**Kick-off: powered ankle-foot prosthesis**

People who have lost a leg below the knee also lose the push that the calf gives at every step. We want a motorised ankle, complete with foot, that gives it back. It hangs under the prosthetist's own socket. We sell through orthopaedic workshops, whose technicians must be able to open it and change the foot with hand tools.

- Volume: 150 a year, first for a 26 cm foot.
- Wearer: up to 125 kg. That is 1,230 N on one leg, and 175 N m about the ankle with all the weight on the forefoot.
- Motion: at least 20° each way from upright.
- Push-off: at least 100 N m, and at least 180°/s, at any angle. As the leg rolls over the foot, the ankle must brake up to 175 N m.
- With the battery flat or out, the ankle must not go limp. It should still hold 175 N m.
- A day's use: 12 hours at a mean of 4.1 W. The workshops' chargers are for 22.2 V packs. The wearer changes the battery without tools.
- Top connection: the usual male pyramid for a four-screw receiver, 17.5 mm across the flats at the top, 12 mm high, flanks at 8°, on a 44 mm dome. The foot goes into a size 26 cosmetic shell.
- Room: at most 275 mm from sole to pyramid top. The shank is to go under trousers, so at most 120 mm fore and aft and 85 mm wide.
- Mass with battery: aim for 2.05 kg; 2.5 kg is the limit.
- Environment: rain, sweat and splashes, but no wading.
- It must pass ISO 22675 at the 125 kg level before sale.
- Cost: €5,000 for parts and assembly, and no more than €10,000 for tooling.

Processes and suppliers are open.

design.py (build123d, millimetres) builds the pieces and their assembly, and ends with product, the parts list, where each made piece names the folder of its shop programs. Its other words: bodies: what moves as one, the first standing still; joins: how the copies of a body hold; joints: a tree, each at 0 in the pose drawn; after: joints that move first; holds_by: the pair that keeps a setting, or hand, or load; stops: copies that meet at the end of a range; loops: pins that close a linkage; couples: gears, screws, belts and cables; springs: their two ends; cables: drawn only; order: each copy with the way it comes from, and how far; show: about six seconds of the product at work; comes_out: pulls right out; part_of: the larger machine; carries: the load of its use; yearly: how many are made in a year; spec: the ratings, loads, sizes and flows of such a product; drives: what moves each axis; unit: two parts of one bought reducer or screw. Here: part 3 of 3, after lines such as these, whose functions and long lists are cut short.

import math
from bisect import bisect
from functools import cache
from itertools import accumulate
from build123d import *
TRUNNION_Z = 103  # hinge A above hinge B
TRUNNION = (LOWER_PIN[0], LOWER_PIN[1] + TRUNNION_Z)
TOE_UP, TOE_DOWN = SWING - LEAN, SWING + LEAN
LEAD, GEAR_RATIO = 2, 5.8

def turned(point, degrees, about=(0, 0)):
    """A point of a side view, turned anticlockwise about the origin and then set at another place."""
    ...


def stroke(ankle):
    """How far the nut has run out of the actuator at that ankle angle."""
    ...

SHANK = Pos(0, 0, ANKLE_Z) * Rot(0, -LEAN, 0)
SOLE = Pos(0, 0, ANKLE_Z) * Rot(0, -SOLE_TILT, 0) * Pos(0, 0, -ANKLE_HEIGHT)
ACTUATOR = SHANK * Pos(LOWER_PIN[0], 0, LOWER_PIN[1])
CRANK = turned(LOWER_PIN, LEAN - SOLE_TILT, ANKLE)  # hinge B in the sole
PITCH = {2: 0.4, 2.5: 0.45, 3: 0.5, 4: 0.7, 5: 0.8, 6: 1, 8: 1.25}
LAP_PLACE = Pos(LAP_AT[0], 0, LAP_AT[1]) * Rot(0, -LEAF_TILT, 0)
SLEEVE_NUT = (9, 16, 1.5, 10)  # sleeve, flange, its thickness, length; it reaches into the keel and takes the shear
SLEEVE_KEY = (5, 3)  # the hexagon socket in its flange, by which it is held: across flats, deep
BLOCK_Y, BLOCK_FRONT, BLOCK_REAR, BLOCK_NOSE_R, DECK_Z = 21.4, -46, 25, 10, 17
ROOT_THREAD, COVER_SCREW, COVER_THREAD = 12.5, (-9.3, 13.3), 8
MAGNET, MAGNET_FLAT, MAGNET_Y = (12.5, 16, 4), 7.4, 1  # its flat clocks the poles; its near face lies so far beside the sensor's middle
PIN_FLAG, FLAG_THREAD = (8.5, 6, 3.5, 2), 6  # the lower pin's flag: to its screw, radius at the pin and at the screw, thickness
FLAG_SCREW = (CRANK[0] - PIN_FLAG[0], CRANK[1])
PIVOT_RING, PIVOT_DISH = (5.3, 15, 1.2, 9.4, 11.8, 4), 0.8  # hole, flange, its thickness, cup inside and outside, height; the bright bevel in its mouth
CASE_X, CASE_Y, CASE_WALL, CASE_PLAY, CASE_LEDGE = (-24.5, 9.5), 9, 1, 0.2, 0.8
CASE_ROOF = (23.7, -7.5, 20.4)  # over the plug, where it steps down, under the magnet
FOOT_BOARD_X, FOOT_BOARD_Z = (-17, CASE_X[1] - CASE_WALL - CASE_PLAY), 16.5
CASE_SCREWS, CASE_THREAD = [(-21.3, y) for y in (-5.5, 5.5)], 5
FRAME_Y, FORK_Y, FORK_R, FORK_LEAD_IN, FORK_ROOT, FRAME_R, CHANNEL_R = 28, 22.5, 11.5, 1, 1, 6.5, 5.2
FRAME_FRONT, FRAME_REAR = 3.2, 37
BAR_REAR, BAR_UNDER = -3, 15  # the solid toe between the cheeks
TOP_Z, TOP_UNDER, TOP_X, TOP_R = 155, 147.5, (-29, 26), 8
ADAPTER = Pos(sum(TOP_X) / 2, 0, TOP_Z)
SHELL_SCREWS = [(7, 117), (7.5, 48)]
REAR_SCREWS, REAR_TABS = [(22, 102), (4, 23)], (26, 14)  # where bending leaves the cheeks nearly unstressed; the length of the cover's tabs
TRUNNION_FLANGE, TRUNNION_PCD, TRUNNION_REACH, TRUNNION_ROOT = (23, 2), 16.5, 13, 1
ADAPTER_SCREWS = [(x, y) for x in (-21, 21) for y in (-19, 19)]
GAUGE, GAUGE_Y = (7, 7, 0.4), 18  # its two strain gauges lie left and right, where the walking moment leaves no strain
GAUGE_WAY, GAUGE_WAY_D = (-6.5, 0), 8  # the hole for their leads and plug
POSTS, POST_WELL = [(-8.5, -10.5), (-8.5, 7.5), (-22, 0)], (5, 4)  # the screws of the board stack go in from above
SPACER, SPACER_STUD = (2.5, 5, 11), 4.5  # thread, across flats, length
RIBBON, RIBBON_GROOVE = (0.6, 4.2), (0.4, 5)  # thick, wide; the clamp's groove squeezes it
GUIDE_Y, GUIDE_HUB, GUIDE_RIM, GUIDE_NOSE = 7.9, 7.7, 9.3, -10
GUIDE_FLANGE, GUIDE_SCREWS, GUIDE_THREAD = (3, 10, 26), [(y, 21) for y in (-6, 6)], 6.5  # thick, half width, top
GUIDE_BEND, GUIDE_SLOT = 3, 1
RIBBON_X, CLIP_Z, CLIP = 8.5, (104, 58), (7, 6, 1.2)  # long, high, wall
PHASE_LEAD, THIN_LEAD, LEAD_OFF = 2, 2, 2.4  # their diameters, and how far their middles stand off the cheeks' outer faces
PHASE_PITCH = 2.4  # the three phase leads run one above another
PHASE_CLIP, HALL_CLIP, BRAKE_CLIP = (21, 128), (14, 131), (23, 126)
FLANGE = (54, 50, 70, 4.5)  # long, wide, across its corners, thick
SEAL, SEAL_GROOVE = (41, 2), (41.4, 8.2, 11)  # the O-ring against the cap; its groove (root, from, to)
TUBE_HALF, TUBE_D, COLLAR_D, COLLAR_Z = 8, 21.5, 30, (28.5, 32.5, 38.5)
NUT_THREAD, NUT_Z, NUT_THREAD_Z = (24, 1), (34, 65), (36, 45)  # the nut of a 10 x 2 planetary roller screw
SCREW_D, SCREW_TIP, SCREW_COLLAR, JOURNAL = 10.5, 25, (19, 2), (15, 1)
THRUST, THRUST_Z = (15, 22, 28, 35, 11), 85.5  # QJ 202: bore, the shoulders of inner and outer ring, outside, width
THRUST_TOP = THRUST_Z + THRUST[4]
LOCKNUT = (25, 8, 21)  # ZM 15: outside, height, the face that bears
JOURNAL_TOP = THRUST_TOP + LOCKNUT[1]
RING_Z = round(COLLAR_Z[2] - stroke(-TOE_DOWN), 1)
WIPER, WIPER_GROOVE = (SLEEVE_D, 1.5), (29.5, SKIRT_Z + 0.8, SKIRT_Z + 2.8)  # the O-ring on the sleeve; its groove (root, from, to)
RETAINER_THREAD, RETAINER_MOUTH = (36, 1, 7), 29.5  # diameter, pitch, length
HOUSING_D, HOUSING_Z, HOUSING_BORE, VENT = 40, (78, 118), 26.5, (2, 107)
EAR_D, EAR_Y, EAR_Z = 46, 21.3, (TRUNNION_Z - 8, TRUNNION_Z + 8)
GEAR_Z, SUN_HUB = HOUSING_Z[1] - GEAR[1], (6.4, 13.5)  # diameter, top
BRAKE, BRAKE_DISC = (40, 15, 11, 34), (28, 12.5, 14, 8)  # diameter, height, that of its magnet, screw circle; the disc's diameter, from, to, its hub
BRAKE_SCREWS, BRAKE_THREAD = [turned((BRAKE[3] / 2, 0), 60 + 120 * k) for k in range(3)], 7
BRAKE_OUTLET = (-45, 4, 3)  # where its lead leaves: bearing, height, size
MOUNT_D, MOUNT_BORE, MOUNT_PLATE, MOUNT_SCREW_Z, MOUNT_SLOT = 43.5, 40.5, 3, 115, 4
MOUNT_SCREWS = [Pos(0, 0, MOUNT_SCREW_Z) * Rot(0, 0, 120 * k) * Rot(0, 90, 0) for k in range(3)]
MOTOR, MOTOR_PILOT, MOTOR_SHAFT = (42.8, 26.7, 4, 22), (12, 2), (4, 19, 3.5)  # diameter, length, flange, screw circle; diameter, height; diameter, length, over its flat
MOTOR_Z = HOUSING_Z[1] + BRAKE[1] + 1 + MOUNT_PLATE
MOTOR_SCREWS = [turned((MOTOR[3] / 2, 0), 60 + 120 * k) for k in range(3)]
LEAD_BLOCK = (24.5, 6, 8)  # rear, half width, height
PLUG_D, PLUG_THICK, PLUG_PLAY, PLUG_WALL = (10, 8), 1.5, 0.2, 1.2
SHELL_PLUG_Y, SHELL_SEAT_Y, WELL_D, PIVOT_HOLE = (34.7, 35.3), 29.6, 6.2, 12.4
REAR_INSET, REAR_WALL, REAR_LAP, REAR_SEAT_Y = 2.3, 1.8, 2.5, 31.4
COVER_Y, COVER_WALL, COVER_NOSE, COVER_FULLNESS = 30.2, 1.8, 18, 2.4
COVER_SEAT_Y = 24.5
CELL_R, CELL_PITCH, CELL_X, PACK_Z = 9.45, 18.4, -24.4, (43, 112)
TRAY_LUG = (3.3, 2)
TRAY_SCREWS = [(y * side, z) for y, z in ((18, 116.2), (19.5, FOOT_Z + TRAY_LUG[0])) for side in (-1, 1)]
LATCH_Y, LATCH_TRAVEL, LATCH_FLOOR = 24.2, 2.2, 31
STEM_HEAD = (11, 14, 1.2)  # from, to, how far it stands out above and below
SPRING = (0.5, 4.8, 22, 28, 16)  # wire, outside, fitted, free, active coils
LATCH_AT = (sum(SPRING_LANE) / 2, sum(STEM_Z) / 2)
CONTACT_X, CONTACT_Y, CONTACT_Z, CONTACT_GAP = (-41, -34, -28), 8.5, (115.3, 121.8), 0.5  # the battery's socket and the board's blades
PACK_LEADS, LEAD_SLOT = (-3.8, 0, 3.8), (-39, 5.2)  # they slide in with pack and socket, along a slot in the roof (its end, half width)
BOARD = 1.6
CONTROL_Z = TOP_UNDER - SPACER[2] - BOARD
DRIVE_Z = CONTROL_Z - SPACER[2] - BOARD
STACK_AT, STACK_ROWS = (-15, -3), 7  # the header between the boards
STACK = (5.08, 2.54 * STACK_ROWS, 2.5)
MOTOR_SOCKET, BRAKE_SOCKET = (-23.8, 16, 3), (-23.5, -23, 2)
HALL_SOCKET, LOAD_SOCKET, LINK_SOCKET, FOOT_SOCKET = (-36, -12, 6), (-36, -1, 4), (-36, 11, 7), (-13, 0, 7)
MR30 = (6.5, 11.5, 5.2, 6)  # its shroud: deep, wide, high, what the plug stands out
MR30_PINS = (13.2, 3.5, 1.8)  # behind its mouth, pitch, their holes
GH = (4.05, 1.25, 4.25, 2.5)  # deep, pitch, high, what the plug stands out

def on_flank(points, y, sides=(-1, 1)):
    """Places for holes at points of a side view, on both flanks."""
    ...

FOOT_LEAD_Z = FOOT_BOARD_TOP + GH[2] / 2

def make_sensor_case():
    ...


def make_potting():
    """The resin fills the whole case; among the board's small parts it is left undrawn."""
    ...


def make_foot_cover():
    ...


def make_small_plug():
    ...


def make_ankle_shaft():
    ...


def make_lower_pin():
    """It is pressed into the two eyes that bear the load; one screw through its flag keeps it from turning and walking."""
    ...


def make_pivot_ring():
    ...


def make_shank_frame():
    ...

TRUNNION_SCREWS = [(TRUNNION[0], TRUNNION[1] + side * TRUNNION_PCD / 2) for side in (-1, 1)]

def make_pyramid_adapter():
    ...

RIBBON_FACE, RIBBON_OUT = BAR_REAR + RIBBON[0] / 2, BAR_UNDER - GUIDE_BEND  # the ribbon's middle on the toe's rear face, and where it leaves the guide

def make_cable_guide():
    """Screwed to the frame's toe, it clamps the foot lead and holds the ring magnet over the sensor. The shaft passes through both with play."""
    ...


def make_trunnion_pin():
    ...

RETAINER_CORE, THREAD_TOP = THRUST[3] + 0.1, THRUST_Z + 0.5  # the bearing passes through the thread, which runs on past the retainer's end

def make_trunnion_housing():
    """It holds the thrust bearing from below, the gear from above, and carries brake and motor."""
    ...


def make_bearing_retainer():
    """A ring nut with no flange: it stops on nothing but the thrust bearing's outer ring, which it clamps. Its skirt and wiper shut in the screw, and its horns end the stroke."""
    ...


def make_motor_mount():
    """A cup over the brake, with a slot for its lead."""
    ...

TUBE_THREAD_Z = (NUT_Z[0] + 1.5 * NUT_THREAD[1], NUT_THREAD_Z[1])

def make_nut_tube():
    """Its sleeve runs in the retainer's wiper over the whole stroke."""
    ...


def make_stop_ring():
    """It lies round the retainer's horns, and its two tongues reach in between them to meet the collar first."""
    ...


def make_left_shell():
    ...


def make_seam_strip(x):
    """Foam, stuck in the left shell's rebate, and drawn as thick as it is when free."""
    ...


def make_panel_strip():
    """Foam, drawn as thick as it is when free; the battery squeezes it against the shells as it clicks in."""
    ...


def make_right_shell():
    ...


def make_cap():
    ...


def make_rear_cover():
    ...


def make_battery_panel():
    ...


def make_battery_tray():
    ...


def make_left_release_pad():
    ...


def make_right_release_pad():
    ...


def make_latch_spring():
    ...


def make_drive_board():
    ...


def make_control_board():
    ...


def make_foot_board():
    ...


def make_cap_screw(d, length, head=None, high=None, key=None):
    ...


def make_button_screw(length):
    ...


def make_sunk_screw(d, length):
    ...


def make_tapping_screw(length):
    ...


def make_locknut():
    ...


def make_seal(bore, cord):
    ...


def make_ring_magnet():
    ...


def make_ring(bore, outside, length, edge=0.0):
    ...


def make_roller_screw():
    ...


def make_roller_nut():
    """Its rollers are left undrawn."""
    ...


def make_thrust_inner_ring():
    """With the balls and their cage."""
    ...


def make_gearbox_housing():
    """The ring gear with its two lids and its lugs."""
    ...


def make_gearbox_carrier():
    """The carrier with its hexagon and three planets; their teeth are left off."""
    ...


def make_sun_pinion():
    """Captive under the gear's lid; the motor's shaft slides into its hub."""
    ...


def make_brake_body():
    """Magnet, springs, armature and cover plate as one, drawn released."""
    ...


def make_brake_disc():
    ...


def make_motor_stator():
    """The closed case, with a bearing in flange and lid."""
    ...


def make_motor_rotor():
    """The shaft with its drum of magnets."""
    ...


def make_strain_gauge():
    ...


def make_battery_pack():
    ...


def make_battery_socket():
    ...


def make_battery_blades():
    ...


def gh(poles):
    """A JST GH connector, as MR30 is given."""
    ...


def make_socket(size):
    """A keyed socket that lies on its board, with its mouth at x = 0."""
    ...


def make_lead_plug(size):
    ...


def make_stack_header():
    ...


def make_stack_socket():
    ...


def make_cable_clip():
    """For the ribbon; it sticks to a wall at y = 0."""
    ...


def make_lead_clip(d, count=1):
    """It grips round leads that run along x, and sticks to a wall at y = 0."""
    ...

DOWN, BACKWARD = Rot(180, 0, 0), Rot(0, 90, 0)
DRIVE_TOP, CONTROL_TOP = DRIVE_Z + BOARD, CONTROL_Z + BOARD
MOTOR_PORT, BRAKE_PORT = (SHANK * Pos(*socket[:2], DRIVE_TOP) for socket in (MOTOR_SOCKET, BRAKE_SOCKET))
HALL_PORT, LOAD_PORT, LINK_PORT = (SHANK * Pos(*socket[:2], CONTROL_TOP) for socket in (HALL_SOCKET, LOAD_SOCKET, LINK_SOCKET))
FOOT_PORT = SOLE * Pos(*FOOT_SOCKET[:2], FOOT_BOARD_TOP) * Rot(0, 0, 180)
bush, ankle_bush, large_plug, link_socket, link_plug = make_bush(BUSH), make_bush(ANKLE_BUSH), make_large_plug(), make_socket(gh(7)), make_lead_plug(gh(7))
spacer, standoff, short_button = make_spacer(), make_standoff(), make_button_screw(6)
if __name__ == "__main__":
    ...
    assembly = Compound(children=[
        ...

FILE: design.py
        SOLE * on_flank([CRANK], BLOCK_Y)[0] * make_lower_pin(),  # Lower pin-1
        SOLE * on_flank([FLAG_SCREW], BLOCK_Y + PIN_FLAG[3])[0] * short_button,  # Pin screw-1
        SOLE * Pos(0, 0, FOOT_BOARD_Z) * make_foot_board(),  # Foot board-1
        SOLE * make_sensor_case(),  # Sensor case-1
        SOLE * make_potting(),  # Potting-1
        *[SOLE * Pos(*p, CASE_ROOF[0]) * make_cap_screw(2, 12) for p in CASE_SCREWS],  # Case screw
        SOLE * make_foot_cover(),  # Foot cover-1
        *[SOLE * place * make_cap_screw(3, 10) for place in on_flank([COVER_SCREW], COVER_SEAT_Y)],  # Foot cover screw
        *[SOLE * place * large_plug for place in on_flank([COVER_SCREW], COVER_Y - PLUG_THICK)],  # Large plug
        SHANK * make_shank_frame(),  # Shank frame-1
        SHANK * Rot(90, 0, 0) * make_ankle_shaft(),  # Ankle shaft-1
        SHANK * on_flank([(0, 0)], MAGNET_Y)[0] * make_ring_magnet(),  # Ring magnet-1
        *[SHANK * place * make_pivot_ring() for place in on_flank([(0, 0)], FRAME_Y)],  # Pivot ring
        *[SHANK * place * make_cap_screw(5, 10, 8.5, 3.5, 4) for place in on_flank([(0, 0)], FRAME_Y + PIVOT_RING[2])],  # Pivot screw
        *[SHANK * place * make_trunnion_pin() for place in on_flank([TRUNNION], FRAME_Y)],  # Trunnion pin
        *[SHANK * place * short_button for place in on_flank(TRUNNION_SCREWS, FRAME_Y + TRUNNION_FLANGE[1])],  # Trunnion screw
        *[SHANK * ADAPTER * Pos(0, y, 0) * make_strain_gauge() for y in (-GAUGE_Y, GAUGE_Y)],  # Strain gauge
        SHANK * ADAPTER * make_pyramid_adapter(),  # Pyramid adapter-1
        *[SHANK * ADAPTER * Pos(*p, FLANGE[3]) * make_sunk_screw(5, 12) for p in ADAPTER_SCREWS],  # Adapter screw
        SHANK * ADAPTER * Pos(0, 0, sum(SEAL_GROOVE[1:]) / 2) * make_seal(*SEAL),  # Cap seal-1
        SHANK * Pos(0, 0, CONTROL_Z) * make_control_board(),  # Control board-1
        SHANK * Pos(0, 0, DRIVE_Z) * make_drive_board(),  # Drive board-1
        *[SHANK * Pos(*p, DRIVE_TOP) * spacer for p in POSTS],  # Spacer
        *[SHANK * Pos(*p, CONTROL_TOP) * standoff for p in POSTS],  # Standoff
        *[SHANK * Pos(*p, DRIVE_Z) * DOWN * make_cap_screw(2.5, 6) for p in POSTS],  # Board screw
        *[SHANK * Pos(*p, TOP_Z - POST_WELL[1]) * make_cap_screw(2.5, 8) for p in POSTS],  # Stack screw
        SHANK * Pos(*STACK_AT, DRIVE_TOP) * make_stack_header(),  # Stack header-1
        SHANK * Pos(*STACK_AT, DRIVE_TOP + STACK[2]) * make_stack_socket(),  # Stack socket-1
        SHANK * make_battery_blades(),  # Battery blades-1
        MOTOR_PORT * make_socket(MR30),  # Motor socket-1
        MOTOR_PORT * make_lead_plug(MR30),  # Motor plug-1
        BRAKE_PORT * make_socket(gh(BRAKE_SOCKET[2])),  # Brake socket-1
        BRAKE_PORT * make_lead_plug(gh(BRAKE_SOCKET[2])),  # Brake plug-1
        HALL_PORT * make_socket(gh(HALL_SOCKET[2])),  # Hall socket-1
        HALL_PORT * make_lead_plug(gh(HALL_SOCKET[2])),  # Hall plug-1
        LOAD_PORT * make_socket(gh(LOAD_SOCKET[2])),  # Load socket-1
        LOAD_PORT * make_lead_plug(gh(LOAD_SOCKET[2])),  # Load plug-1
        *[port * link_socket for port in (LINK_PORT, FOOT_PORT)],  # Link socket
        *[port * link_plug for port in (LINK_PORT, FOOT_PORT)],  # Link plug
        *[SHANK * Pos(RIBBON_X, FORK_Y, z) * make_cable_clip() for z in CLIP_Z],  # Cable clip
        SHANK * Pos(PHASE_CLIP[0], FRAME_Y, PHASE_CLIP[1]) * DOWN * make_lead_clip(PHASE_LEAD, MOTOR_SOCKET[2]),  # Motor lead clip-1
        *[SHANK * Pos(x, -FRAME_Y, z) * make_lead_clip(THIN_LEAD) for x, z in (HALL_CLIP, BRAKE_CLIP)],  # Thin lead clip
        SHANK * make_cable_guide(),  # Cable guide-1
        *[SHANK * Pos(BAR_REAR + GUIDE_FLANGE[0], y, z) * BACKWARD * make_button_screw(8) for y, z in GUIDE_SCREWS],  # Guide screw
        ACTUATOR * make_nut_tube(),  # Nut tube-1
        ACTUATOR * make_roller_nut(),  # Roller nut-1
        ACTUATOR * make_roller_screw(),  # Roller screw-1
        ACTUATOR * make_trunnion_housing(),  # Trunnion housing-1
        *[ACTUATOR * place * bush for place in on_flank([(0, 0)], TUBE_HALF) + on_flank([(0, TRUNNION_Z)], EAR_Y)],  # Bush
        ACTUATOR * Pos(0, 0, RING_Z) * make_stop_ring(),  # Stop ring-1
        ACTUATOR * Pos(0, 0, THRUST_Z) * make_thrust_inner_ring(),  # Thrust bearing inner ring-1
        ACTUATOR * Pos(0, 0, THRUST_Z) * make_ring(*THRUST[2:]),  # Thrust bearing outer ring-1
        ACTUATOR * Pos(0, 0, THRUST_TOP) * make_locknut(),  # Locknut-1
        ACTUATOR * make_bearing_retainer(),  # Bearing retainer-1
        ACTUATOR * Pos(0, 0, sum(WIPER_GROOVE[1:]) / 2) * make_seal(*WIPER),  # Wiper-1
        ACTUATOR * Pos(0, 0, GEAR_Z) * make_gearbox_housing(),  # Gearbox housing-1
        ACTUATOR * Pos(0, 0, GEAR_Z) * make_gearbox_carrier(),  # Gearbox carrier-1
        ACTUATOR * Pos(0, 0, GEAR_Z) * make_sun_pinion(),  # Sun pinion-1
        ACTUATOR * Pos(0, 0, HOUSING_Z[1]) * make_brake_body(),  # Brake body-1
        ACTUATOR * Pos(0, 0, HOUSING_Z[1]) * make_brake_disc(),  # Brake disc-1
        *[ACTUATOR * Pos(*p, HOUSING_Z[1] + BRAKE[2]) * make_cap_screw(2.5, 16) for p in BRAKE_SCREWS],  # Brake screw
        ACTUATOR * make_motor_mount(),  # Motor mount-1
        *[ACTUATOR * place * Pos(0, 0, MOUNT_D / 2) * short_button for place in MOUNT_SCREWS],  # Mount screw
        ACTUATOR * Pos(0, 0, MOTOR_Z) * make_motor_stator(),  # Motor stator-1
        ACTUATOR * Pos(0, 0, MOTOR_Z) * make_motor_rotor(),  # Motor rotor-1
        *[ACTUATOR * Pos(*p, MOTOR_Z - MOUNT_PLATE) * DOWN * make_sunk_screw(3, 6) for p in MOTOR_SCREWS],  # Motor screw
        SHANK * make_rear_cover(),  # Rear cover-1
        *[SHANK * place * make_sunk_screw(3, 8) for place in on_flank(REAR_SCREWS, REAR_SEAT_Y)],  # Rear cover screw
        SHANK * make_cap(),  # Cap-1
        SHANK * make_left_shell(),  # Left shell-1
        SHANK * make_right_shell(),  # Right shell-1
        SHANK * make_seam_strip((-60, 0)),  # Front seam strip-1
        SHANK * make_seam_strip((0, 70)),  # Rear seam strip-1
        *[SHANK * place * make_cap_screw(3, 6) for place in on_flank(SHELL_SCREWS, SHELL_SEAT_Y)],  # Shell screw
        *[SHANK * place * large_plug for place in on_flank(SHELL_SCREWS[:1], SHELL_PLUG_Y[0] - PLUG_THICK)],  # Large plug
        *[SHANK * place * make_small_plug() for place in on_flank(SHELL_SCREWS[1:], SHELL_PLUG_Y[1] - PLUG_THICK)],  # Small plug
        SHANK * make_battery_panel(),  # Battery panel-1
        SHANK * make_panel_strip(),  # Panel strip-1
        SHANK * make_battery_tray(),  # Battery tray-1
        SHANK * Pos(0, 0, PACK_Z[0]) * make_battery_pack(),  # Battery pack-1
        SHANK * make_battery_socket(),  # Battery socket-1
        *[SHANK * Pos(CELL_X + TRAY_LUG[1], y, z) * BACKWARD * make_tapping_screw(9.5) for y, z in TRAY_SCREWS],  # Tray screw
        SHANK * make_left_release_pad(),  # Left release pad-1
        SHANK * make_right_release_pad(),  # Right release pad-1
        SHANK * Pos(LATCH_AT[0], SPRING[2] / 2, LATCH_AT[1]) * Rot(90, 0, 0) * make_latch_spring(),  # Latch spring-1
    ])


# ================================================================ product
def at(frame, x=0, y=0, z=0):
    return [round(v, 3) for v in (frame * Pos(x, y, z)).position]


def way(frame, x, y, z):
    return [round(v, 5) for v in ((frame * Pos(x, y, z)).position - frame.position).normalized()]


def copies(name, count):
    return [f"{name}-{k + 1}" for k in range(count)]


def made(name, material, finish, **more):
    return {name: {"folder": name.lower().replace(" ", "_"), "material": material, "finish": finish, **more}}


def bought(name, what, finish=None, material=None, grams=None, **more):
    return {name: {key: value for key, value in {"bought": what, "finish": finish, "material": material, "grams": grams, **more}.items() if value is not None}}


def thread(male, d, pitch, start, end):
    return {"male": male, "d": d, "pitch": pitch, "from": list(start), "to": list(end)}


def lead(d, finish, *points):
    return {"d": d, "finish": finish, "through": [[body, at(frame, *point), way(frame, *heading)] for body, frame, point, heading in points]}


def put(names, frame=None, heading=None, travel=20, **more):
    step = {"put": [names] if isinstance(names, str) else names, **more}
    return {**step, "from": way(frame, *heading), "travel": travel} if frame else step


def both_sides(left, right, travel):
    return [put(left, SHANK, (0, -1, 0), travel), put(right, SHANK, (0, 1, 0), travel)]


def moves(frame, *steps):
    """Straight moves, each a heading and how far."""
    return [[round(v * far, 3) for v in way(frame, *heading)] for heading, far in steps]


def plug_in(name, size, *approach):
    """A plug is brought before its socket, and pushed forward into it."""
    return {"put": [name], "path": moves(SHANK, (AFT, size[0] - 0.6), *approach)}


def plug_end(body, port, size, heading=1):
    return (body, port, (size[3], 0, size[2] / 2), (heading, 0, 0))


def through_clip(clip, side):
    return [("shank", SHANK, (clip[0] + end * CLIP[0] / 2, side * (FRAME_Y + LEAD_OFF), clip[1]), FORE) for end in (1, -1)]


def motor_loop(side, clip, outlet=2):
    """A motor lead bows slackly round the cheek's rear edge, and runs forward through its clip."""
    return [("actuator", ACTUATOR, (LEAD_BLOCK[0] - 1.5, side * LEAD_BLOCK[1], MOTOR_Z + outlet), (0, side, 0)),
            ("shank", SHANK, (FRAME_REAR + 8, side * (FRAME_Y - 4), clip[1] - 4), (-0.55, 0.8 * side, 0.25)), *through_clip(clip, side)]


def phase_lead(k):
    """The lowest, the middle or the highest of the three: -1, 0 or 1."""
    clip = (PHASE_CLIP[0], PHASE_CLIP[1] + k * PHASE_PITCH)
    return lead(PHASE_LEAD, "black rubber", *motor_loop(1, clip, LEAD_BLOCK[2] / 2 + k * PHASE_PITCH), ("shank", SHANK, (FRAME_FRONT + 1, FRAME_Y + LEAD_OFF, clip[1]), FORE),
                plug_end("shank", MOTOR_PORT * Pos(0, -k * MR30_PINS[1], 0), MR30, -1))


ALUMINIUM, SILVER, BLACK = "aluminium 7075-T6", "#c9ccd6 paint", "#1c1c20 paint"
CARBON_FOOT = "carbon-fibre prosthetic foot module, low profile, split toe and heel, size 26, for 125 kg"
SERVO_MOTOR = "brushless inner-rotor servo motor 43 x 27, 24 V 300 W, with Hall sensors and a winding thermistor (167 mNm at 15.5 A and 18,000 r/min, 432 mNm peak at 40 A, 10.8 mNm/A), shaft 4 x 19 with a flat"
GEAR_SET = "planetary gearbox kit 5.8:1, 28 x 8.5, ring ground outside to h6, with two lugs, teeth hardened and ground, closed and greased, 3 N m peak, input to 20,000 r/min, 90 % efficient, hexagon output 6, sun with a flatted bore 4"
HOLDING_BRAKE = "spring-applied power-off holding brake 40 x 15, 0.5 N m, disc balanced for 20,000 r/min, coil 24 V (pulls in from 18 V, holds on 1.4 W), flatted bore 4"
ROLLER_SCREW = "planetary roller screw 10 x 2 with threaded nut M24x1, 13.2 kN dynamic, 18 kN static, end machined for its bearing"
THRUST_BEARING = "four-point contact ball bearing QJ202, 15 x 35 x 11, greased, 12.7 kN dynamic, 8.3 kN static radial (14 kN axial)"
FOAM_STRIP = "self-adhesive closed-cell EPDM foam strip 1.5 x 2, cut to length"
UP, AFT, FORE, UNDER = (0, 0, 1), (1, 0, 0), (-1, 0, 0), (0, 0, -1)
RIBBON_Y, OVER_BOARD = FORK_Y - CLIP[2] - RIBBON[0] / 2, CONTROL_TOP + 4.5
CLIPS = [*copies("Cable clip", 2), *copies("Thin lead clip", 2), "Motor lead clip-1"]
SEAM_STRIPS = ["Front seam strip-1", "Rear seam strip-1"]
BRAKE_WAY = (*turned((1, 0), BRAKE_OUTLET[0]), 0)

product = {
    "name": "Powered ankle-foot prosthesis",
    "yearly": 150,
    "part_of": "below-knee prosthesis, whose socket holds the pyramid",
    "pieces": {
        **made("Foot block", ALUMINIUM, "black anodised"),
        **made("Foot cover", "PA12", SILVER),
        **made("Stop pad", "rubber NBR", "black rubber"),
        **made("Shank frame", ALUMINIUM, "aluminium"),
        **made("Ankle shaft", "case-hardening steel 16MnCr5", "steel"),
        **made("Pivot ring", "stainless steel 303", "stainless steel"),
        **made("Trunnion pin", "stainless steel 420", "stainless steel"),
        **made("Lower pin", "stainless steel 420", "stainless steel"),
        **made("Pyramid adapter", "stainless steel 420", "polished stainless steel"),
        **made("Cable guide", "PA12", "black plastic"),
        **made("Sensor case", "PA12", "black plastic"),
        **made("Nut tube", "stainless steel 420", "blackened steel", threads=[thread(False, *NUT_THREAD, (0, 0, TUBE_THREAD_Z[1]), (0, 0, TUBE_THREAD_Z[0]))]),  # its bar comes hardened and tempered, QT800
        **made("Trunnion housing", ALUMINIUM, "aluminium", threads=[thread(False, *RETAINER_THREAD[:2], (0, 0, HOUSING_Z[0]), (0, 0, THREAD_TOP))]),
        **made("Bearing retainer", ALUMINIUM, "black anodised", threads=[thread(True, *RETAINER_THREAD[:2], (0, 0, THRUST_Z), (0, 0, THRUST_Z - RETAINER_THREAD[2]))]),
        **made("Motor mount", ALUMINIUM, "aluminium"),
        **made("Stop ring", "rubber NBR", "black rubber"),
        **made("Left shell", "PA12", SILVER),
        **made("Right shell", "PA12", SILVER),
        **made("Cap", "PA12", BLACK),
        **made("Rear cover", "PA12", BLACK),
        **made("Large plug", "rubber EPDM", "#8f9099 rubber"),
        **made("Small plug", "rubber EPDM", "#8f9099 rubber"),
        **made("Battery panel", "PA12", SILVER),
        **made("Battery tray", "PA12", "black plastic"),
        **made("Left release pad", "PA12", SILVER),
        **made("Right release pad", "PA12", SILVER),
        **made("Latch spring", "stainless steel 304", "stainless steel"),
        **made("Drive board", "FR4", "green"),
        **made("Control board", "FR4", "green"),
        **made("Foot board", "FR4", "green"),
        **bought("Keel leaf", CARBON_FOOT + ": keel", "#34343b plastic", "carbon fibre laminate", 122),
        **bought("Heel leaf", CARBON_FOOT + ": heel", "#34343b plastic", "carbon fibre laminate", 73),
        **bought("Sleeve nut", "flanged sleeve nut M6 x 10 with a hexagon socket 5", "stainless steel", "stainless steel", 5, threads=[thread(False, 6, 1, (0, 0, SLEEVE_NUT[3]), (0, 0, SLEEVE_KEY[1]))]),
        **bought("Wide washer", "wide washer 6.4 x 19 x 1.6", "stainless steel", "stainless steel", 3),
        **bought("Leaf bolt", "ISO4017 M6x10", "stainless steel"),
        **bought("Root washer", "ISO7089 M8", "stainless steel"),
        **bought("Root bolt", "ISO4017 M8x20", "stainless steel"),
        **bought("Ankle bush", "flanged bush ISO 3547, 12 x 14 x 12, bronze-backed with a PTFE fabric lining, 140 MPa, runs dry", "bronze", "bronze", 5.3),
        **bought("Pin screw", "ISO7380 M3x6"),
        **bought("Case screw", "ISO4762 M2x12"),
        **bought("Potting", "polyurethane potting resin", "black plastic", "polyurethane", 1.5),
        **bought("Foot cover screw", "ISO4762 M3x10"),
        **bought("Guide screw", "ISO7380 M3x8"),
        **bought("Ring magnet", "ring magnet 16 x 12.5 x 4 with a flat, magnetised across", "nickel", "neodymium", 2.3),
        **bought("Pivot screw", "low-head socket screw DIN 6912 M5x10", "stainless steel", "stainless steel", 3, threads=[thread(True, 5, 0.8, (0, 0, 0), (0, 0, -10))]),
        **bought("Trunnion screw", "ISO7380 M3x6"),
        **bought("Strain gauge", "foil strain gauge, 350 ohm half bridge, encapsulated, with a flat lead", "#b5651d plastic", "polyimide", 0.1),
        **bought("Adapter screw", "ISO10642 M5x12"),
        **bought("Cap seal", "O-ring 41 x 2, NBR", "black rubber", "rubber NBR", 0.5),
        **bought("Spacer", "hexagon spacer M2.5 x 11, tapped through", "nickel", "brass", 1.5, threads=[thread(False, SPACER[0], PITCH[SPACER[0]], (0, 0, 0), (0, 0, SPACER[2]))]),
        **bought("Standoff", "hexagon stand-off M2.5 x 11, male and female", "nickel", "brass", 1.9,
                 threads=[thread(True, SPACER[0], PITCH[SPACER[0]], (0, 0, 0), (0, 0, -BOARD - SPACER_STUD)), thread(False, SPACER[0], PITCH[SPACER[0]], (0, 0, SPACER[2]), (0, 0, 4))]),
        **bought("Board screw", "ISO4762 M2.5x6"),
        **bought("Stack screw", "ISO4762 M2.5x8"),
        **bought("Stack header", "pin header 2 x 7, 2.54 mm, 3 A a pin", "black plastic", "plastic", 1),
        **bought("Stack socket", "pin socket 2 x 7, 2.54 mm, 3 A a pin", "black plastic", "plastic", 1),
        **bought("Battery blades", "blade battery connector, 5 poles, 15 A a pole, board side", "black plastic", "plastic", 2),
        **bought("Battery socket", "blade battery receptacle, 5 sprung poles, 15 A a pole", "black plastic", "plastic", 2),
        **bought("Motor socket", "MR30PW right-angle board connector, 3 poles, 20 A, 40 A peak", "yellow plastic", "plastic", 2),
        **bought("Motor plug", "MR30 keyed plug, 3 poles, 20 A, 40 A peak", "yellow plastic", "plastic", 2),
        **bought("Brake socket", "JST GH side-entry header, 2 poles, 1 A", "white plastic", "plastic", 0.2),
        **bought("Brake plug", "JST GH latching plug, 2 poles, 1 A", "white plastic", "plastic", 0.1),
        **bought("Hall socket", "JST GH side-entry header, 6 poles", "white plastic", "plastic", 0.3),
        **bought("Hall plug", "JST GH latching plug, 6 poles", "white plastic", "plastic", 0.2),
        **bought("Load socket", "JST GH side-entry header, 4 poles", "white plastic", "plastic", 0.3),
        **bought("Load plug", "JST GH latching plug, 4 poles", "white plastic", "plastic", 0.2),
        **bought("Link socket", "JST GH side-entry header, 7 poles", "white plastic", "plastic", 0.4),
        **bought("Link plug", "JST GH latching plug, 7 poles", "white plastic", "plastic", 0.3),
        **bought("Cable clip", "self-adhesive nylon clip for flat cable", "white plastic", "nylon", 0.2),
        **bought("Motor lead clip", "self-adhesive nylon cable clip for 3 x 2 mm", "white plastic", "nylon", 0.3),
        **bought("Thin lead clip", "self-adhesive nylon cable clip for 2 mm", "white plastic", "nylon", 0.2),
        **bought("Bush", "flanged bush ISO 3547, 8 x 10 x 7.5, bronze-backed with a PTFE fabric lining, 140 MPa, runs dry", "bronze", "bronze", 2.3),
        **bought("Roller nut", ROLLER_SCREW, "steel", "bearing steel", 70, threads=[thread(True, *NUT_THREAD, (0, 0, NUT_THREAD_Z[0]), (0, 0, NUT_THREAD_Z[1]))]),
        **bought("Roller screw", ROLLER_SCREW, "steel", "bearing steel", 67, threads=[thread(True, *JOURNAL, (0, 0, JOURNAL_TOP), (0, 0, THRUST_TOP - 1))]),
        **bought("Thrust bearing inner ring", THRUST_BEARING, "steel", "bearing steel", 33),
        **bought("Thrust bearing outer ring", THRUST_BEARING, "steel", "bearing steel", 29),

        **bought("Locknut", "precision locknut ZM15, M15 x 1, with its own locking pegs", "blackened steel", "steel", 18, threads=[thread(False, *JOURNAL, (0, 0, 0), (0, 0, LOCKNUT[1]))]),
        **bought("Wiper", "O-ring 27 x 1.5, NBR, greased", "black rubber", "rubber NBR", 0.2),
        **bought("Gearbox housing", GEAR_SET, "steel", "steel", 13),
        **bought("Gearbox carrier", GEAR_SET, "steel", "steel", 18),
        **bought("Sun pinion", GEAR_SET, "steel", "steel", 2),
        **bought("Brake body", HOLDING_BRAKE, "steel", "steel", 91),
        **bought("Brake disc", HOLDING_BRAKE, "steel", "steel", 5),
        **bought("Brake screw", "ISO4762 M2.5x16"),
        **bought("Mount screw", "ISO7380 M3x6"),
        **bought("Motor stator", SERVO_MOTOR, "blackened steel", "steel", 115, threads=[thread(False, 3, 0.5, (*p, 0), (*p, MOTOR[2])) for p in MOTOR_SCREWS]),
        **bought("Motor rotor", SERVO_MOTOR, "steel", "steel", 35),
        **bought("Motor screw", "ISO10642 M3x6"),
        **bought("Front seam strip", FOAM_STRIP, "black foam", "EPDM foam", 0.02),
        **bought("Rear seam strip", FOAM_STRIP, "black foam", "EPDM foam", 0.03),
        **bought("Panel strip", FOAM_STRIP, "black foam", "EPDM foam", 0.1),
        **bought("Rear cover screw", "ISO10642 M3x8"),
        **bought("Shell screw", "ISO4762 M3x6"),
        **bought("Battery pack", "lithium-ion battery pack 22.2 V 2.6 Ah, six high-drain 18650 cells, 30 A, with protection board and thermistor", "blue plastic", "lithium-ion cells", 280),
        **bought("Tray screw", "TAPPING 2.2x9.5"),
    },
    "bodies": {
        "foot": ["Keel leaf-1", "Heel leaf-1", "Foot block-1"],
        "shank": ["Shank frame-1", "Ankle shaft-1", "Ring magnet-1", *copies("Pivot ring", 2), *copies("Pivot screw", 2), *copies("Trunnion pin", 2), *copies("Trunnion screw", 4),
                  *copies("Strain gauge", 2), "Pyramid adapter-1", *copies("Adapter screw", 4), "Cap seal-1", "Control board-1", "Drive board-1", *copies("Spacer", 3), *copies("Standoff", 3), *copies("Board screw", 3),
                  *copies("Stack screw", 3), "Stack header-1", "Stack socket-1", "Battery blades-1", "Motor socket-1", "Motor plug-1", "Brake socket-1", "Brake plug-1", "Hall socket-1", "Hall plug-1",
                  "Load socket-1", "Load plug-1", "Link socket-1", "Link plug-1", *CLIPS, "Cable guide-1", *copies("Guide screw", 2), "Rear cover-1", *copies("Rear cover screw", 4), "Cap-1",
                  "Left shell-1", "Right shell-1", *SEAM_STRIPS, *copies("Shell screw", 4), "Large plug-3", "Large plug-4", *copies("Small plug", 2)],
        "actuator": ["Trunnion housing-1", "Bush-3", "Bush-4", "Stop ring-1", "Wiper-1", "Thrust bearing outer ring-1", "Bearing retainer-1", "Gearbox housing-1", "Brake body-1", *copies("Brake screw", 3),
                     "Motor mount-1", *copies("Mount screw", 3), "Motor stator-1", *copies("Motor screw", 3)],
        "nut": ["Nut tube-1", "Roller nut-1", "Bush-1", "Bush-2"],
        "screw": ["Roller screw-1", "Thrust bearing inner ring-1", "Locknut-1", "Gearbox carrier-1"],
        "rotor": ["Motor rotor-1", "Brake disc-1", "Sun pinion-1"],
        "battery": ["Battery panel-1", "Panel strip-1", "Battery tray-1", "Battery pack-1", "Battery socket-1", *copies("Tray screw", 4), "Latch spring-1"],
        "left pad": ["Left release pad-1"],
        "right pad": ["Right release pad-1"],
    },
    # The roller nut, the bearing retainer and every screw in metal go in with thread locker, which no join names
    "joins": [
        *[[name, "Foot block-1", "press"] for name in [*copies("Ankle bush", 2), "Lower pin-1"]],
        *[[name, "Foot block-1", "glue"] for name in copies("Stop pad", 2)],
        *[[name, "Shank frame-1", "glue"] for name in CLIPS],
        *[[f"Bush-{k + 1}", seat, "press"] for k, seat in enumerate(["Nut tube-1"] * 2 + ["Trunnion housing-1"] * 2)],
        *[[plug, cover, "glue"] for plug, cover in zip(copies("Large plug", 4) + copies("Small plug", 2), ["Foot cover-1"] * 2 + ["Left shell-1", "Right shell-1"] * 2)],  # self-adhesive: they peel off
        ["Ring magnet-1", "Cable guide-1", "glue"],
        *[[name, "Pyramid adapter-1", "glue"] for name in copies("Strain gauge", 2)],
        *[[name, "Potting-1", "glue"] for name in ("Foot board-1", "Sensor case-1")],
        ["Gearbox housing-1", "Trunnion housing-1", "press"],
        ["Stop ring-1", "Bearing retainer-1", "glue"],
        *[[name, "Left shell-1", "glue"] for name in SEAM_STRIPS],
        ["Panel strip-1", "Battery panel-1", "glue"],
        ["Battery socket-1", "Battery panel-1", "glue"],
        *[[part, "Drive board-1", "solder"] for part in ("Stack header-1", "Battery blades-1", "Motor socket-1", "Brake socket-1")],
        *[[part, "Control board-1", "solder"] for part in ("Stack socket-1", "Hall socket-1", "Load socket-1", "Link socket-1")],
        ["Link socket-2", "Foot board-1", "solder"],
        *[[f"{name} plug-{k}", f"{name} socket-{k}", "press"] for name, k in (("Motor", 1), ("Brake", 1), ("Hall", 1), ("Load", 1), ("Link", 1), ("Link", 2))],  # each GH plug latches, and the motor's is held by its sprung pins
    ],
    "joints": [
        {"name": "ankle", "type": "hinge", "on": "foot", "moves": "shank", "at": at(SHANK), "axis": [0, -1, 0], "range": [-TOE_DOWN, TOE_UP]},
        {"name": "trunnion", "type": "hinge", "on": "shank", "moves": "actuator", "at": at(ACTUATOR, z=TRUNNION_Z), "axis": [0, -1, 0]},
        {"name": "stroke", "type": "slide", "on": "actuator", "moves": "nut", "at": at(ACTUATOR, z=sum(NUT_Z) / 2), "axis": way(ACTUATOR, *UNDER), "range": [round(stroke(-TOE_DOWN), 2), round(stroke(TOE_UP), 2)]},
        {"name": "screw", "type": "hinge", "on": "actuator", "moves": "screw", "at": at(ACTUATOR, z=THRUST_Z + THRUST[4] / 2), "axis": way(ACTUATOR, *UP)},
        {"name": "rotor", "type": "hinge", "on": "actuator", "moves": "rotor", "at": at(ACTUATOR, z=MOTOR_Z + 10), "axis": way(ACTUATOR, *UP)},
        {"name": "left release", "type": "slide", "on": "battery", "moves": "left pad", "at": at(SHANK, LATCH_AT[0], -STEM_HEAD[1], LATCH_AT[1]), "axis": [0, 1, 0], "range": [0, LATCH_TRAVEL]},
        {"name": "right release", "type": "slide", "on": "battery", "moves": "right pad", "at": at(SHANK, LATCH_AT[0], STEM_HEAD[1], LATCH_AT[1]), "axis": [0, -1, 0], "range": [0, LATCH_TRAVEL]},
        {"name": "battery", "type": "slide", "on": "shank", "moves": "battery", "at": at(SHANK, CELL_X, 0, sum(PACK_Z) / 2), "axis": way(SHANK, *FORE), "range": [0, 55], "comes_out": True,
         "after": {"left release": LATCH_TRAVEL, "right release": LATCH_TRAVEL}, "holds_by": ["Left release pad-1", "Left shell-1"]},
    ],
    "stops": [
        {"joint": "ankle", "at": TOE_UP, "between": ["Shank frame-1", "Stop pad-1"]},
        {"joint": "ankle", "at": -TOE_DOWN, "between": ["Nut tube-1", "Stop ring-1"]},
        {"joint": "battery", "at": 0, "between": ["Battery tray-1", "Shank frame-1"]},
        *[{"joint": f"{side} release", "at": end, "between": [f"{side.title()} release pad-1", "Battery panel-1"]} for side in ("left", "right") for end in (0, LATCH_TRAVEL)],
    ],
    "loops": [{"between": ["nut", "foot"], "at": at(ACTUATOR), "axis": [0, 1, 0]}],
    "couples": [
        {"follows": "screw", "drive": "stroke", "ratio": 360 / LEAD, "between": ["Roller screw-1", "Roller nut-1"], "unit": True},
        {"follows": "rotor", "drive": "screw", "ratio": GEAR_RATIO, "between": ["Sun pinion-1", "Gearbox carrier-1"], "unit": True},
    ],
    # The motor brakes the shank's roll over the foot, drives the push-off in series with the keel's spring, and lifts the toe in swing. Rated, peak and speed are each the least over the range.
    # Its current is held to 40 A, driving and braking, the battery's to 30 A, its speed to 19,100 r/min.
    # Before each stop it is slowed by the angle sensor or by the Hall sensors' count, whichever shows the stop nearer. The count starts at the toe-up stop, to which the unloaded foot creeps at switch-on. The spring-applied brake holds the ankle without power.
    # It sets when the wearer stands, when the winding is hot, when angle sensor and Hall count disagree, when the watchdog trips, and when the battery is flat or out: he then walks on a fixed ankle and the carbon foot.
    "drives": [{"joint": "ankle", "by": ["Motor stator-1", "Motor rotor-1"], "rated": 46, "peak": 120, "speed": 200, "brake": True}],
    "springs": [{"copy": "Latch spring-1", "from": ["left pad", at(SHANK, LATCH_AT[0], -STEM_HEAD[0], LATCH_AT[1])], "to": ["right pad", at(SHANK, LATCH_AT[0], STEM_HEAD[0], LATCH_AT[1])]}],
    # Supply rails
    #   VBAT  22.2 V, 30 A peak: battery pack (own protection), two leads of 2.5 mm2, two blades a pole, 30 A fuse and surge diode on the drive board. Pulling the battery cuts the drive and sets the brake.
    #   +10V  10 mA: linear regulator on the drive board, for the gate drivers and the brake's first switch. It runs only while the watchdog is fed and VBAT is under 27 V.
    #   +5V   0.1 A: step-down converter on the control board, fed from VBAT through the stack header; it feeds the Hall sensors and the 3.3 V regulator.
    #   +3V3  0.09 A: regulator on the control board; processor, radio, strain gauges and their amplifier, shank inertial unit and, behind a resetting fuse, the foot board.
    #   The drive board has its own 3.3 V for the watchdog and the shunts' amplifiers, 5 mA, from a linear regulator on VBAT.
    # Loads and sensors
    #   Motor, 3 phases:    bridge of six N-channel MOSFETs (60 V, 100 A) with three half-bridge gate drivers on the drive board, shunts and INA240 amplifiers in two phases;
    #                       three fine-stranded FEP leads of 1.3 mm2, MR30 plug. The bridge drives and brakes the motor under current control.
    #   Holding brake:      0.25 A to pull in, pulsed to hold; two MOSFETs in series on the drive board, one on +10V and one on the processor's output; brake lead, 2 cores, GH plug.
    #   Hall sensors and the winding's thermistor, by which the current is cut back: processor inputs on the control board; Hall lead, 6 cores, GH plug.
    #   Pack's thermistor:  third lead, middle blade, stack header, processor input.
    #   Strain gauges:      two half bridges; INA333 on the control board; two flat leads, which join in one GH plug.
    #   Angle sensor (MA730, 14 bits) and foot inertial unit: on the foot board, read over SPI; foot lead, a flexing ribbon of 7 cores, a GH plug at each end.
    #   Sounder and Bluetooth module: on the control board, for warnings and for setting up.
    "cables": [
        *[phase_lead(k) for k in (-1, 0, 1)],
        lead(THIN_LEAD, "grey rubber", *motor_loop(-1, HALL_CLIP), ("shank", SHANK, (-5, -FRAME_Y - LEAD_OFF, CONTROL_Z), (-1, 0, 0.5)), ("shank", SHANK, (-19, -22, OVER_BOARD - 0.5), (-0.7, 0.7, 0)),
             plug_end("shank", HALL_PORT, GH, -1)),
        lead(THIN_LEAD, "red rubber", ("actuator", ACTUATOR, (*turned(((BRAKE[0] + BRAKE_OUTLET[2]) / 2, 0), BRAKE_OUTLET[0]), HOUSING_Z[1] + BRAKE_OUTLET[1]), BRAKE_WAY),
             ("shank", SHANK, (FRAME_REAR + 8.5, 6 - FRAME_Y, BRAKE_CLIP[1] - 14), (-0.1, -0.4, 0.9)), ("shank", SHANK, (FRAME_REAR - 1, -FRAME_Y - LEAD_OFF, BRAKE_CLIP[1] - 1), (-1, 0, 0.2)),
             *through_clip(BRAKE_CLIP, -1), ("shank", SHANK, (FRAME_FRONT, -FRAME_Y - LEAD_OFF, BRAKE_CLIP[1]), FORE), plug_end("shank", BRAKE_PORT, GH, -1)),
        *[lead(GAUGE[2], "grey rubber", ("shank", SHANK * ADAPTER, (0, side * (GAUGE_Y - GAUGE[1] / 2), -GAUGE[2] / 2), (0, -side, 0)), ("shank", SHANK, (GAUGE_WAY[0], side, TOP_Z - 3), UNDER),
               ("shank", SHANK, (GAUGE_WAY[0], side, TOP_UNDER), (-0.4, -0.1, -1)), ("shank", SHANK, (POSTS[2][0], side / 2 - 5, OVER_BOARD), FORE), plug_end("shank", LOAD_PORT, GH, -1)) for side in (-1, 1)],
        lead(RIBBON[0], "grey rubber", plug_end("shank", LINK_PORT, GH), ("shank", SHANK, (-10, 16, OVER_BOARD), (1, 0.3, 0)), ("shank", SHANK, (RIBBON_X, FORK_Y - RIBBON[0], 122), UNDER),
             *(("shank", SHANK, (RIBBON_X, RIBBON_Y, z + end * CLIP[1] / 2), UNDER) for z in CLIP_Z for end in (1, -1)), ("shank", SHANK, (6, 14.5, 42), (-0.3, -0.7, -0.65)),
             *(("shank", SHANK, (RIBBON_FACE, 0, z), UNDER) for z in (GUIDE_FLANGE[2], BAR_UNDER)), *(("shank", SHANK, (x, 0, RIBBON_OUT), FORE) for x in (RIBBON_FACE - GUIDE_BEND, GUIDE_NOSE)),
             ("foot", SOLE, (-34, 0, 29), UNDER),  # the rolling loop, never tighter than R7
             ("foot", SOLE, (CASE_X[0], 0, FOOT_LEAD_Z), AFT), plug_end("foot", FOOT_PORT, GH, -1)),
        *[lead(d, colour, ("battery", SHANK, (sum(CONTACT_X[:2]) / 2, y, PACK_Z[1]), UP), ("battery", SHANK, (sum(CONTACT_X[:2]) / 2, y, CONTACT_Z[0]), UP))
          for y, d, colour in zip(PACK_LEADS, (2.4, 1.2, 2.4), ("red rubber", "yellow rubber", "black rubber"))],
    ],
    "order": [
        put("Foot block-1"),
        *both_sides("Ankle bush-1", "Ankle bush-2", 15),
        put(copies("Stop pad", 2), SOLE, UP),
        {"group": "foot sensors", "steps": [
            {"group": "foot board", "steps": [put("Foot board-1"), put("Link socket-2", SOLE, UP), put("Link plug-2", SOLE, FORE, 10)]},
            put("Sensor case-1"),
            put("@foot board", SOLE, UNDER),
            put("Potting-1", in_place="poured")]},
        put("@foot sensors", SOLE, FORE, 60),
        put(copies("Case screw", 2), SOLE, UP, 35),
        {"group": "drive", "steps": [
            put("Nut tube-1"),
            *both_sides("Bush-1", "Bush-2", 12),
            put(["Roller screw-1", "Roller nut-1"], ACTUATOR, UP, 50),
            {"group": "skirt", "steps": [put("Bearing retainer-1"), put("Wiper-1", ACTUATOR, UNDER, 10), put("Stop ring-1", ACTUATOR, UNDER)]},
            put("@skirt", ACTUATOR, UP, 55),
            put(["Thrust bearing inner ring-1", "Thrust bearing outer ring-1"], ACTUATOR, UP, 25),
            put("Locknut-1", ACTUATOR, UP),
            {"group": "housing", "steps": [put("Trunnion housing-1"), *both_sides("Bush-3", "Bush-4", 12)]},
            put("@housing", ACTUATOR, UP, 35),
            put(["Gearbox housing-1", "Gearbox carrier-1", "Sun pinion-1"], ACTUATOR, UP, 25),
            put(["Brake body-1", "Brake disc-1"], ACTUATOR, UP),
            put(copies("Brake screw", 3), ACTUATOR, UP, 25),
            {"group": "motor", "steps": [put(["Motor stator-1", "Motor rotor-1"]), put("Motor mount-1", ACTUATOR, UNDER, 25), put(copies("Motor screw", 3), ACTUATOR, UNDER, 30)]},
            put("@motor", ACTUATOR, UP, 30),
            *[put(name, ACTUATOR * place, UP, 10) for name, place in zip(copies("Mount screw", 3), MOUNT_SCREWS)]]},
        {"group": "frame", "steps": [
            put("Shank frame-1"),
            put(CLIPS[:4], SHANK, (0, -1, 0), 8),
            put(CLIPS[4], SHANK, (0, 1, 0), 8),
            {"group": "boards", "steps": [
                put("Drive board-1"),
                put(["Stack header-1", "Motor socket-1", "Brake socket-1"], SHANK, UP),
                put("Battery blades-1", SHANK, UNDER),
                put(copies("Spacer", 3), SHANK, UP),
                put(copies("Board screw", 3), SHANK, UNDER),
                {"group": "control", "steps": [put("Control board-1"), put(["Hall socket-1", "Load socket-1", "Link socket-1"], SHANK, UP), put("Stack socket-1", SHANK, UNDER)]},
                put("@control", SHANK, UP),
                put(copies("Standoff", 3), SHANK, UP)]},
            {"put": ["@boards"], "path": moves(SHANK, (UNDER, 3), (FORE, 45))},
            put(copies("Stack screw", 3), SHANK, UP),
            {"group": "adapter", "steps": [put("Pyramid adapter-1"), put(copies("Strain gauge", 2), SHANK, UNDER), put("Cap seal-1", SHANK, UP, 30)]},
            put("@adapter", SHANK, UP),
            put(copies("Adapter screw", 4), SHANK, UP, 35),
            plug_in("Load plug-1", GH, (UP, 30))]},
        put("@frame", SOLE, UP, 40),
        {"group": "guide", "steps": [put("Cable guide-1"), put("Ring magnet-1", SHANK, (0, -1, 0), 12)]},
        put("@guide", SHANK, AFT, 50),
        put(copies("Guide screw", 2), SHANK, AFT, 40),
        put("Ankle shaft-1", SHANK, (0, -1, 0), 60),
        plug_in("Link plug-1", GH, (UP, 30)),
        put("@drive", SHANK, AFT, 60),
        *both_sides("Trunnion pin-1", "Trunnion pin-2", 18),
        *both_sides(["Trunnion screw-1", "Trunnion screw-2"], ["Trunnion screw-3", "Trunnion screw-4"], 12),
        put("Lower pin-1", SOLE, (0, -1, 0), 45),
        put("Pin screw-1", SOLE, (0, -1, 0), 12),
        plug_in("Motor plug-1", MR30, ((0, 1, 0), 25)),
        plug_in("Brake plug-1", GH, ((0, -1, 0), 20)),
        plug_in("Hall plug-1", GH, (UP, 30)),
        put("Keel leaf-1", SOLE, UNDER),
        put(copies("Root washer", 2), SOLE, UNDER),
        put(copies("Root bolt", 2), SOLE, UNDER, 25),
        put("Heel leaf-1", LAP_PLACE, UNDER),
        put(copies("Sleeve nut", 2), LAP_PLACE, UNDER, 10),
        put(copies("Wide washer", 2), LAP_PLACE, UP),
        put(copies("Leaf bolt", 2), LAP_PLACE, UP),
        {"put": ["Foot cover-1"], "path": moves(SOLE, (FORE, 38), (UP, 14), (FORE, 45))},  # over the leaf bolts: it comes off with the foot in place
        *both_sides("Foot cover screw-1", "Foot cover screw-2", 20),
        *both_sides("Pivot ring-1", "Pivot ring-2", 10),
        *both_sides("Pivot screw-1", "Pivot screw-2", 18),
        put("Rear cover-1", SHANK, AFT, 60),
        *both_sides(["Rear cover screw-1", "Rear cover screw-2"], ["Rear cover screw-3", "Rear cover screw-4"], 15),
        {"group": "battery", "steps": [
            put("Battery panel-1"),
            put("Panel strip-1", SHANK, AFT, 25),
            {"group": "latch", "steps": [put("Left release pad-1"), put("Latch spring-1", SHANK, (0, 1, 0), 35), put("Right release pad-1", SHANK, (0, 1, 0), 45)]},
            put("@latch", SHANK, AFT, 25),
            put(["Battery pack-1", "Battery socket-1"], SHANK, AFT, 35),  # wired together on the bench
            put("Battery tray-1", SHANK, AFT, 35),
            put(copies("Tray screw", 4), SHANK, AFT, 40)]},
        put("@battery", SHANK, FORE, 55),
        put("Cap-1", SHANK, UP, 50),
        {"group": "left shell", "steps": [put("Left shell-1"), put(SEAM_STRIPS, SHANK, (0, 1, 0), 10)]},
        *both_sides("@left shell", "Right shell-1", 45),
        *both_sides(["Shell screw-1", "Shell screw-2"], ["Shell screw-3", "Shell screw-4"], 15),
        *both_sides(["Large plug-1", "Large plug-3", "Small plug-1"], ["Large plug-2", "Large plug-4", "Small plug-2"], 8),
    ],
    "show": [{"move": {"ankle": angle}, "seconds": seconds} for angle, seconds in ((-14, 0.5), (10, 0.8), (-22, 1.0), (-4, 0.6), (-14, 0.4), (16, 0.9), (-30, 1.3), (0, 0.9))],
    "carries": [{"on": ["Pyramid adapter-1"], "newtons": 1230}],  # a user of 125 kg on this leg
    "spec": {"grams": 2050, "size": [235, None, 248], "volts": 22.2, "watts": 4.1, "run_hours": 12, "loads": [{"joint": "ankle", "newton_metres": 175}]},
}
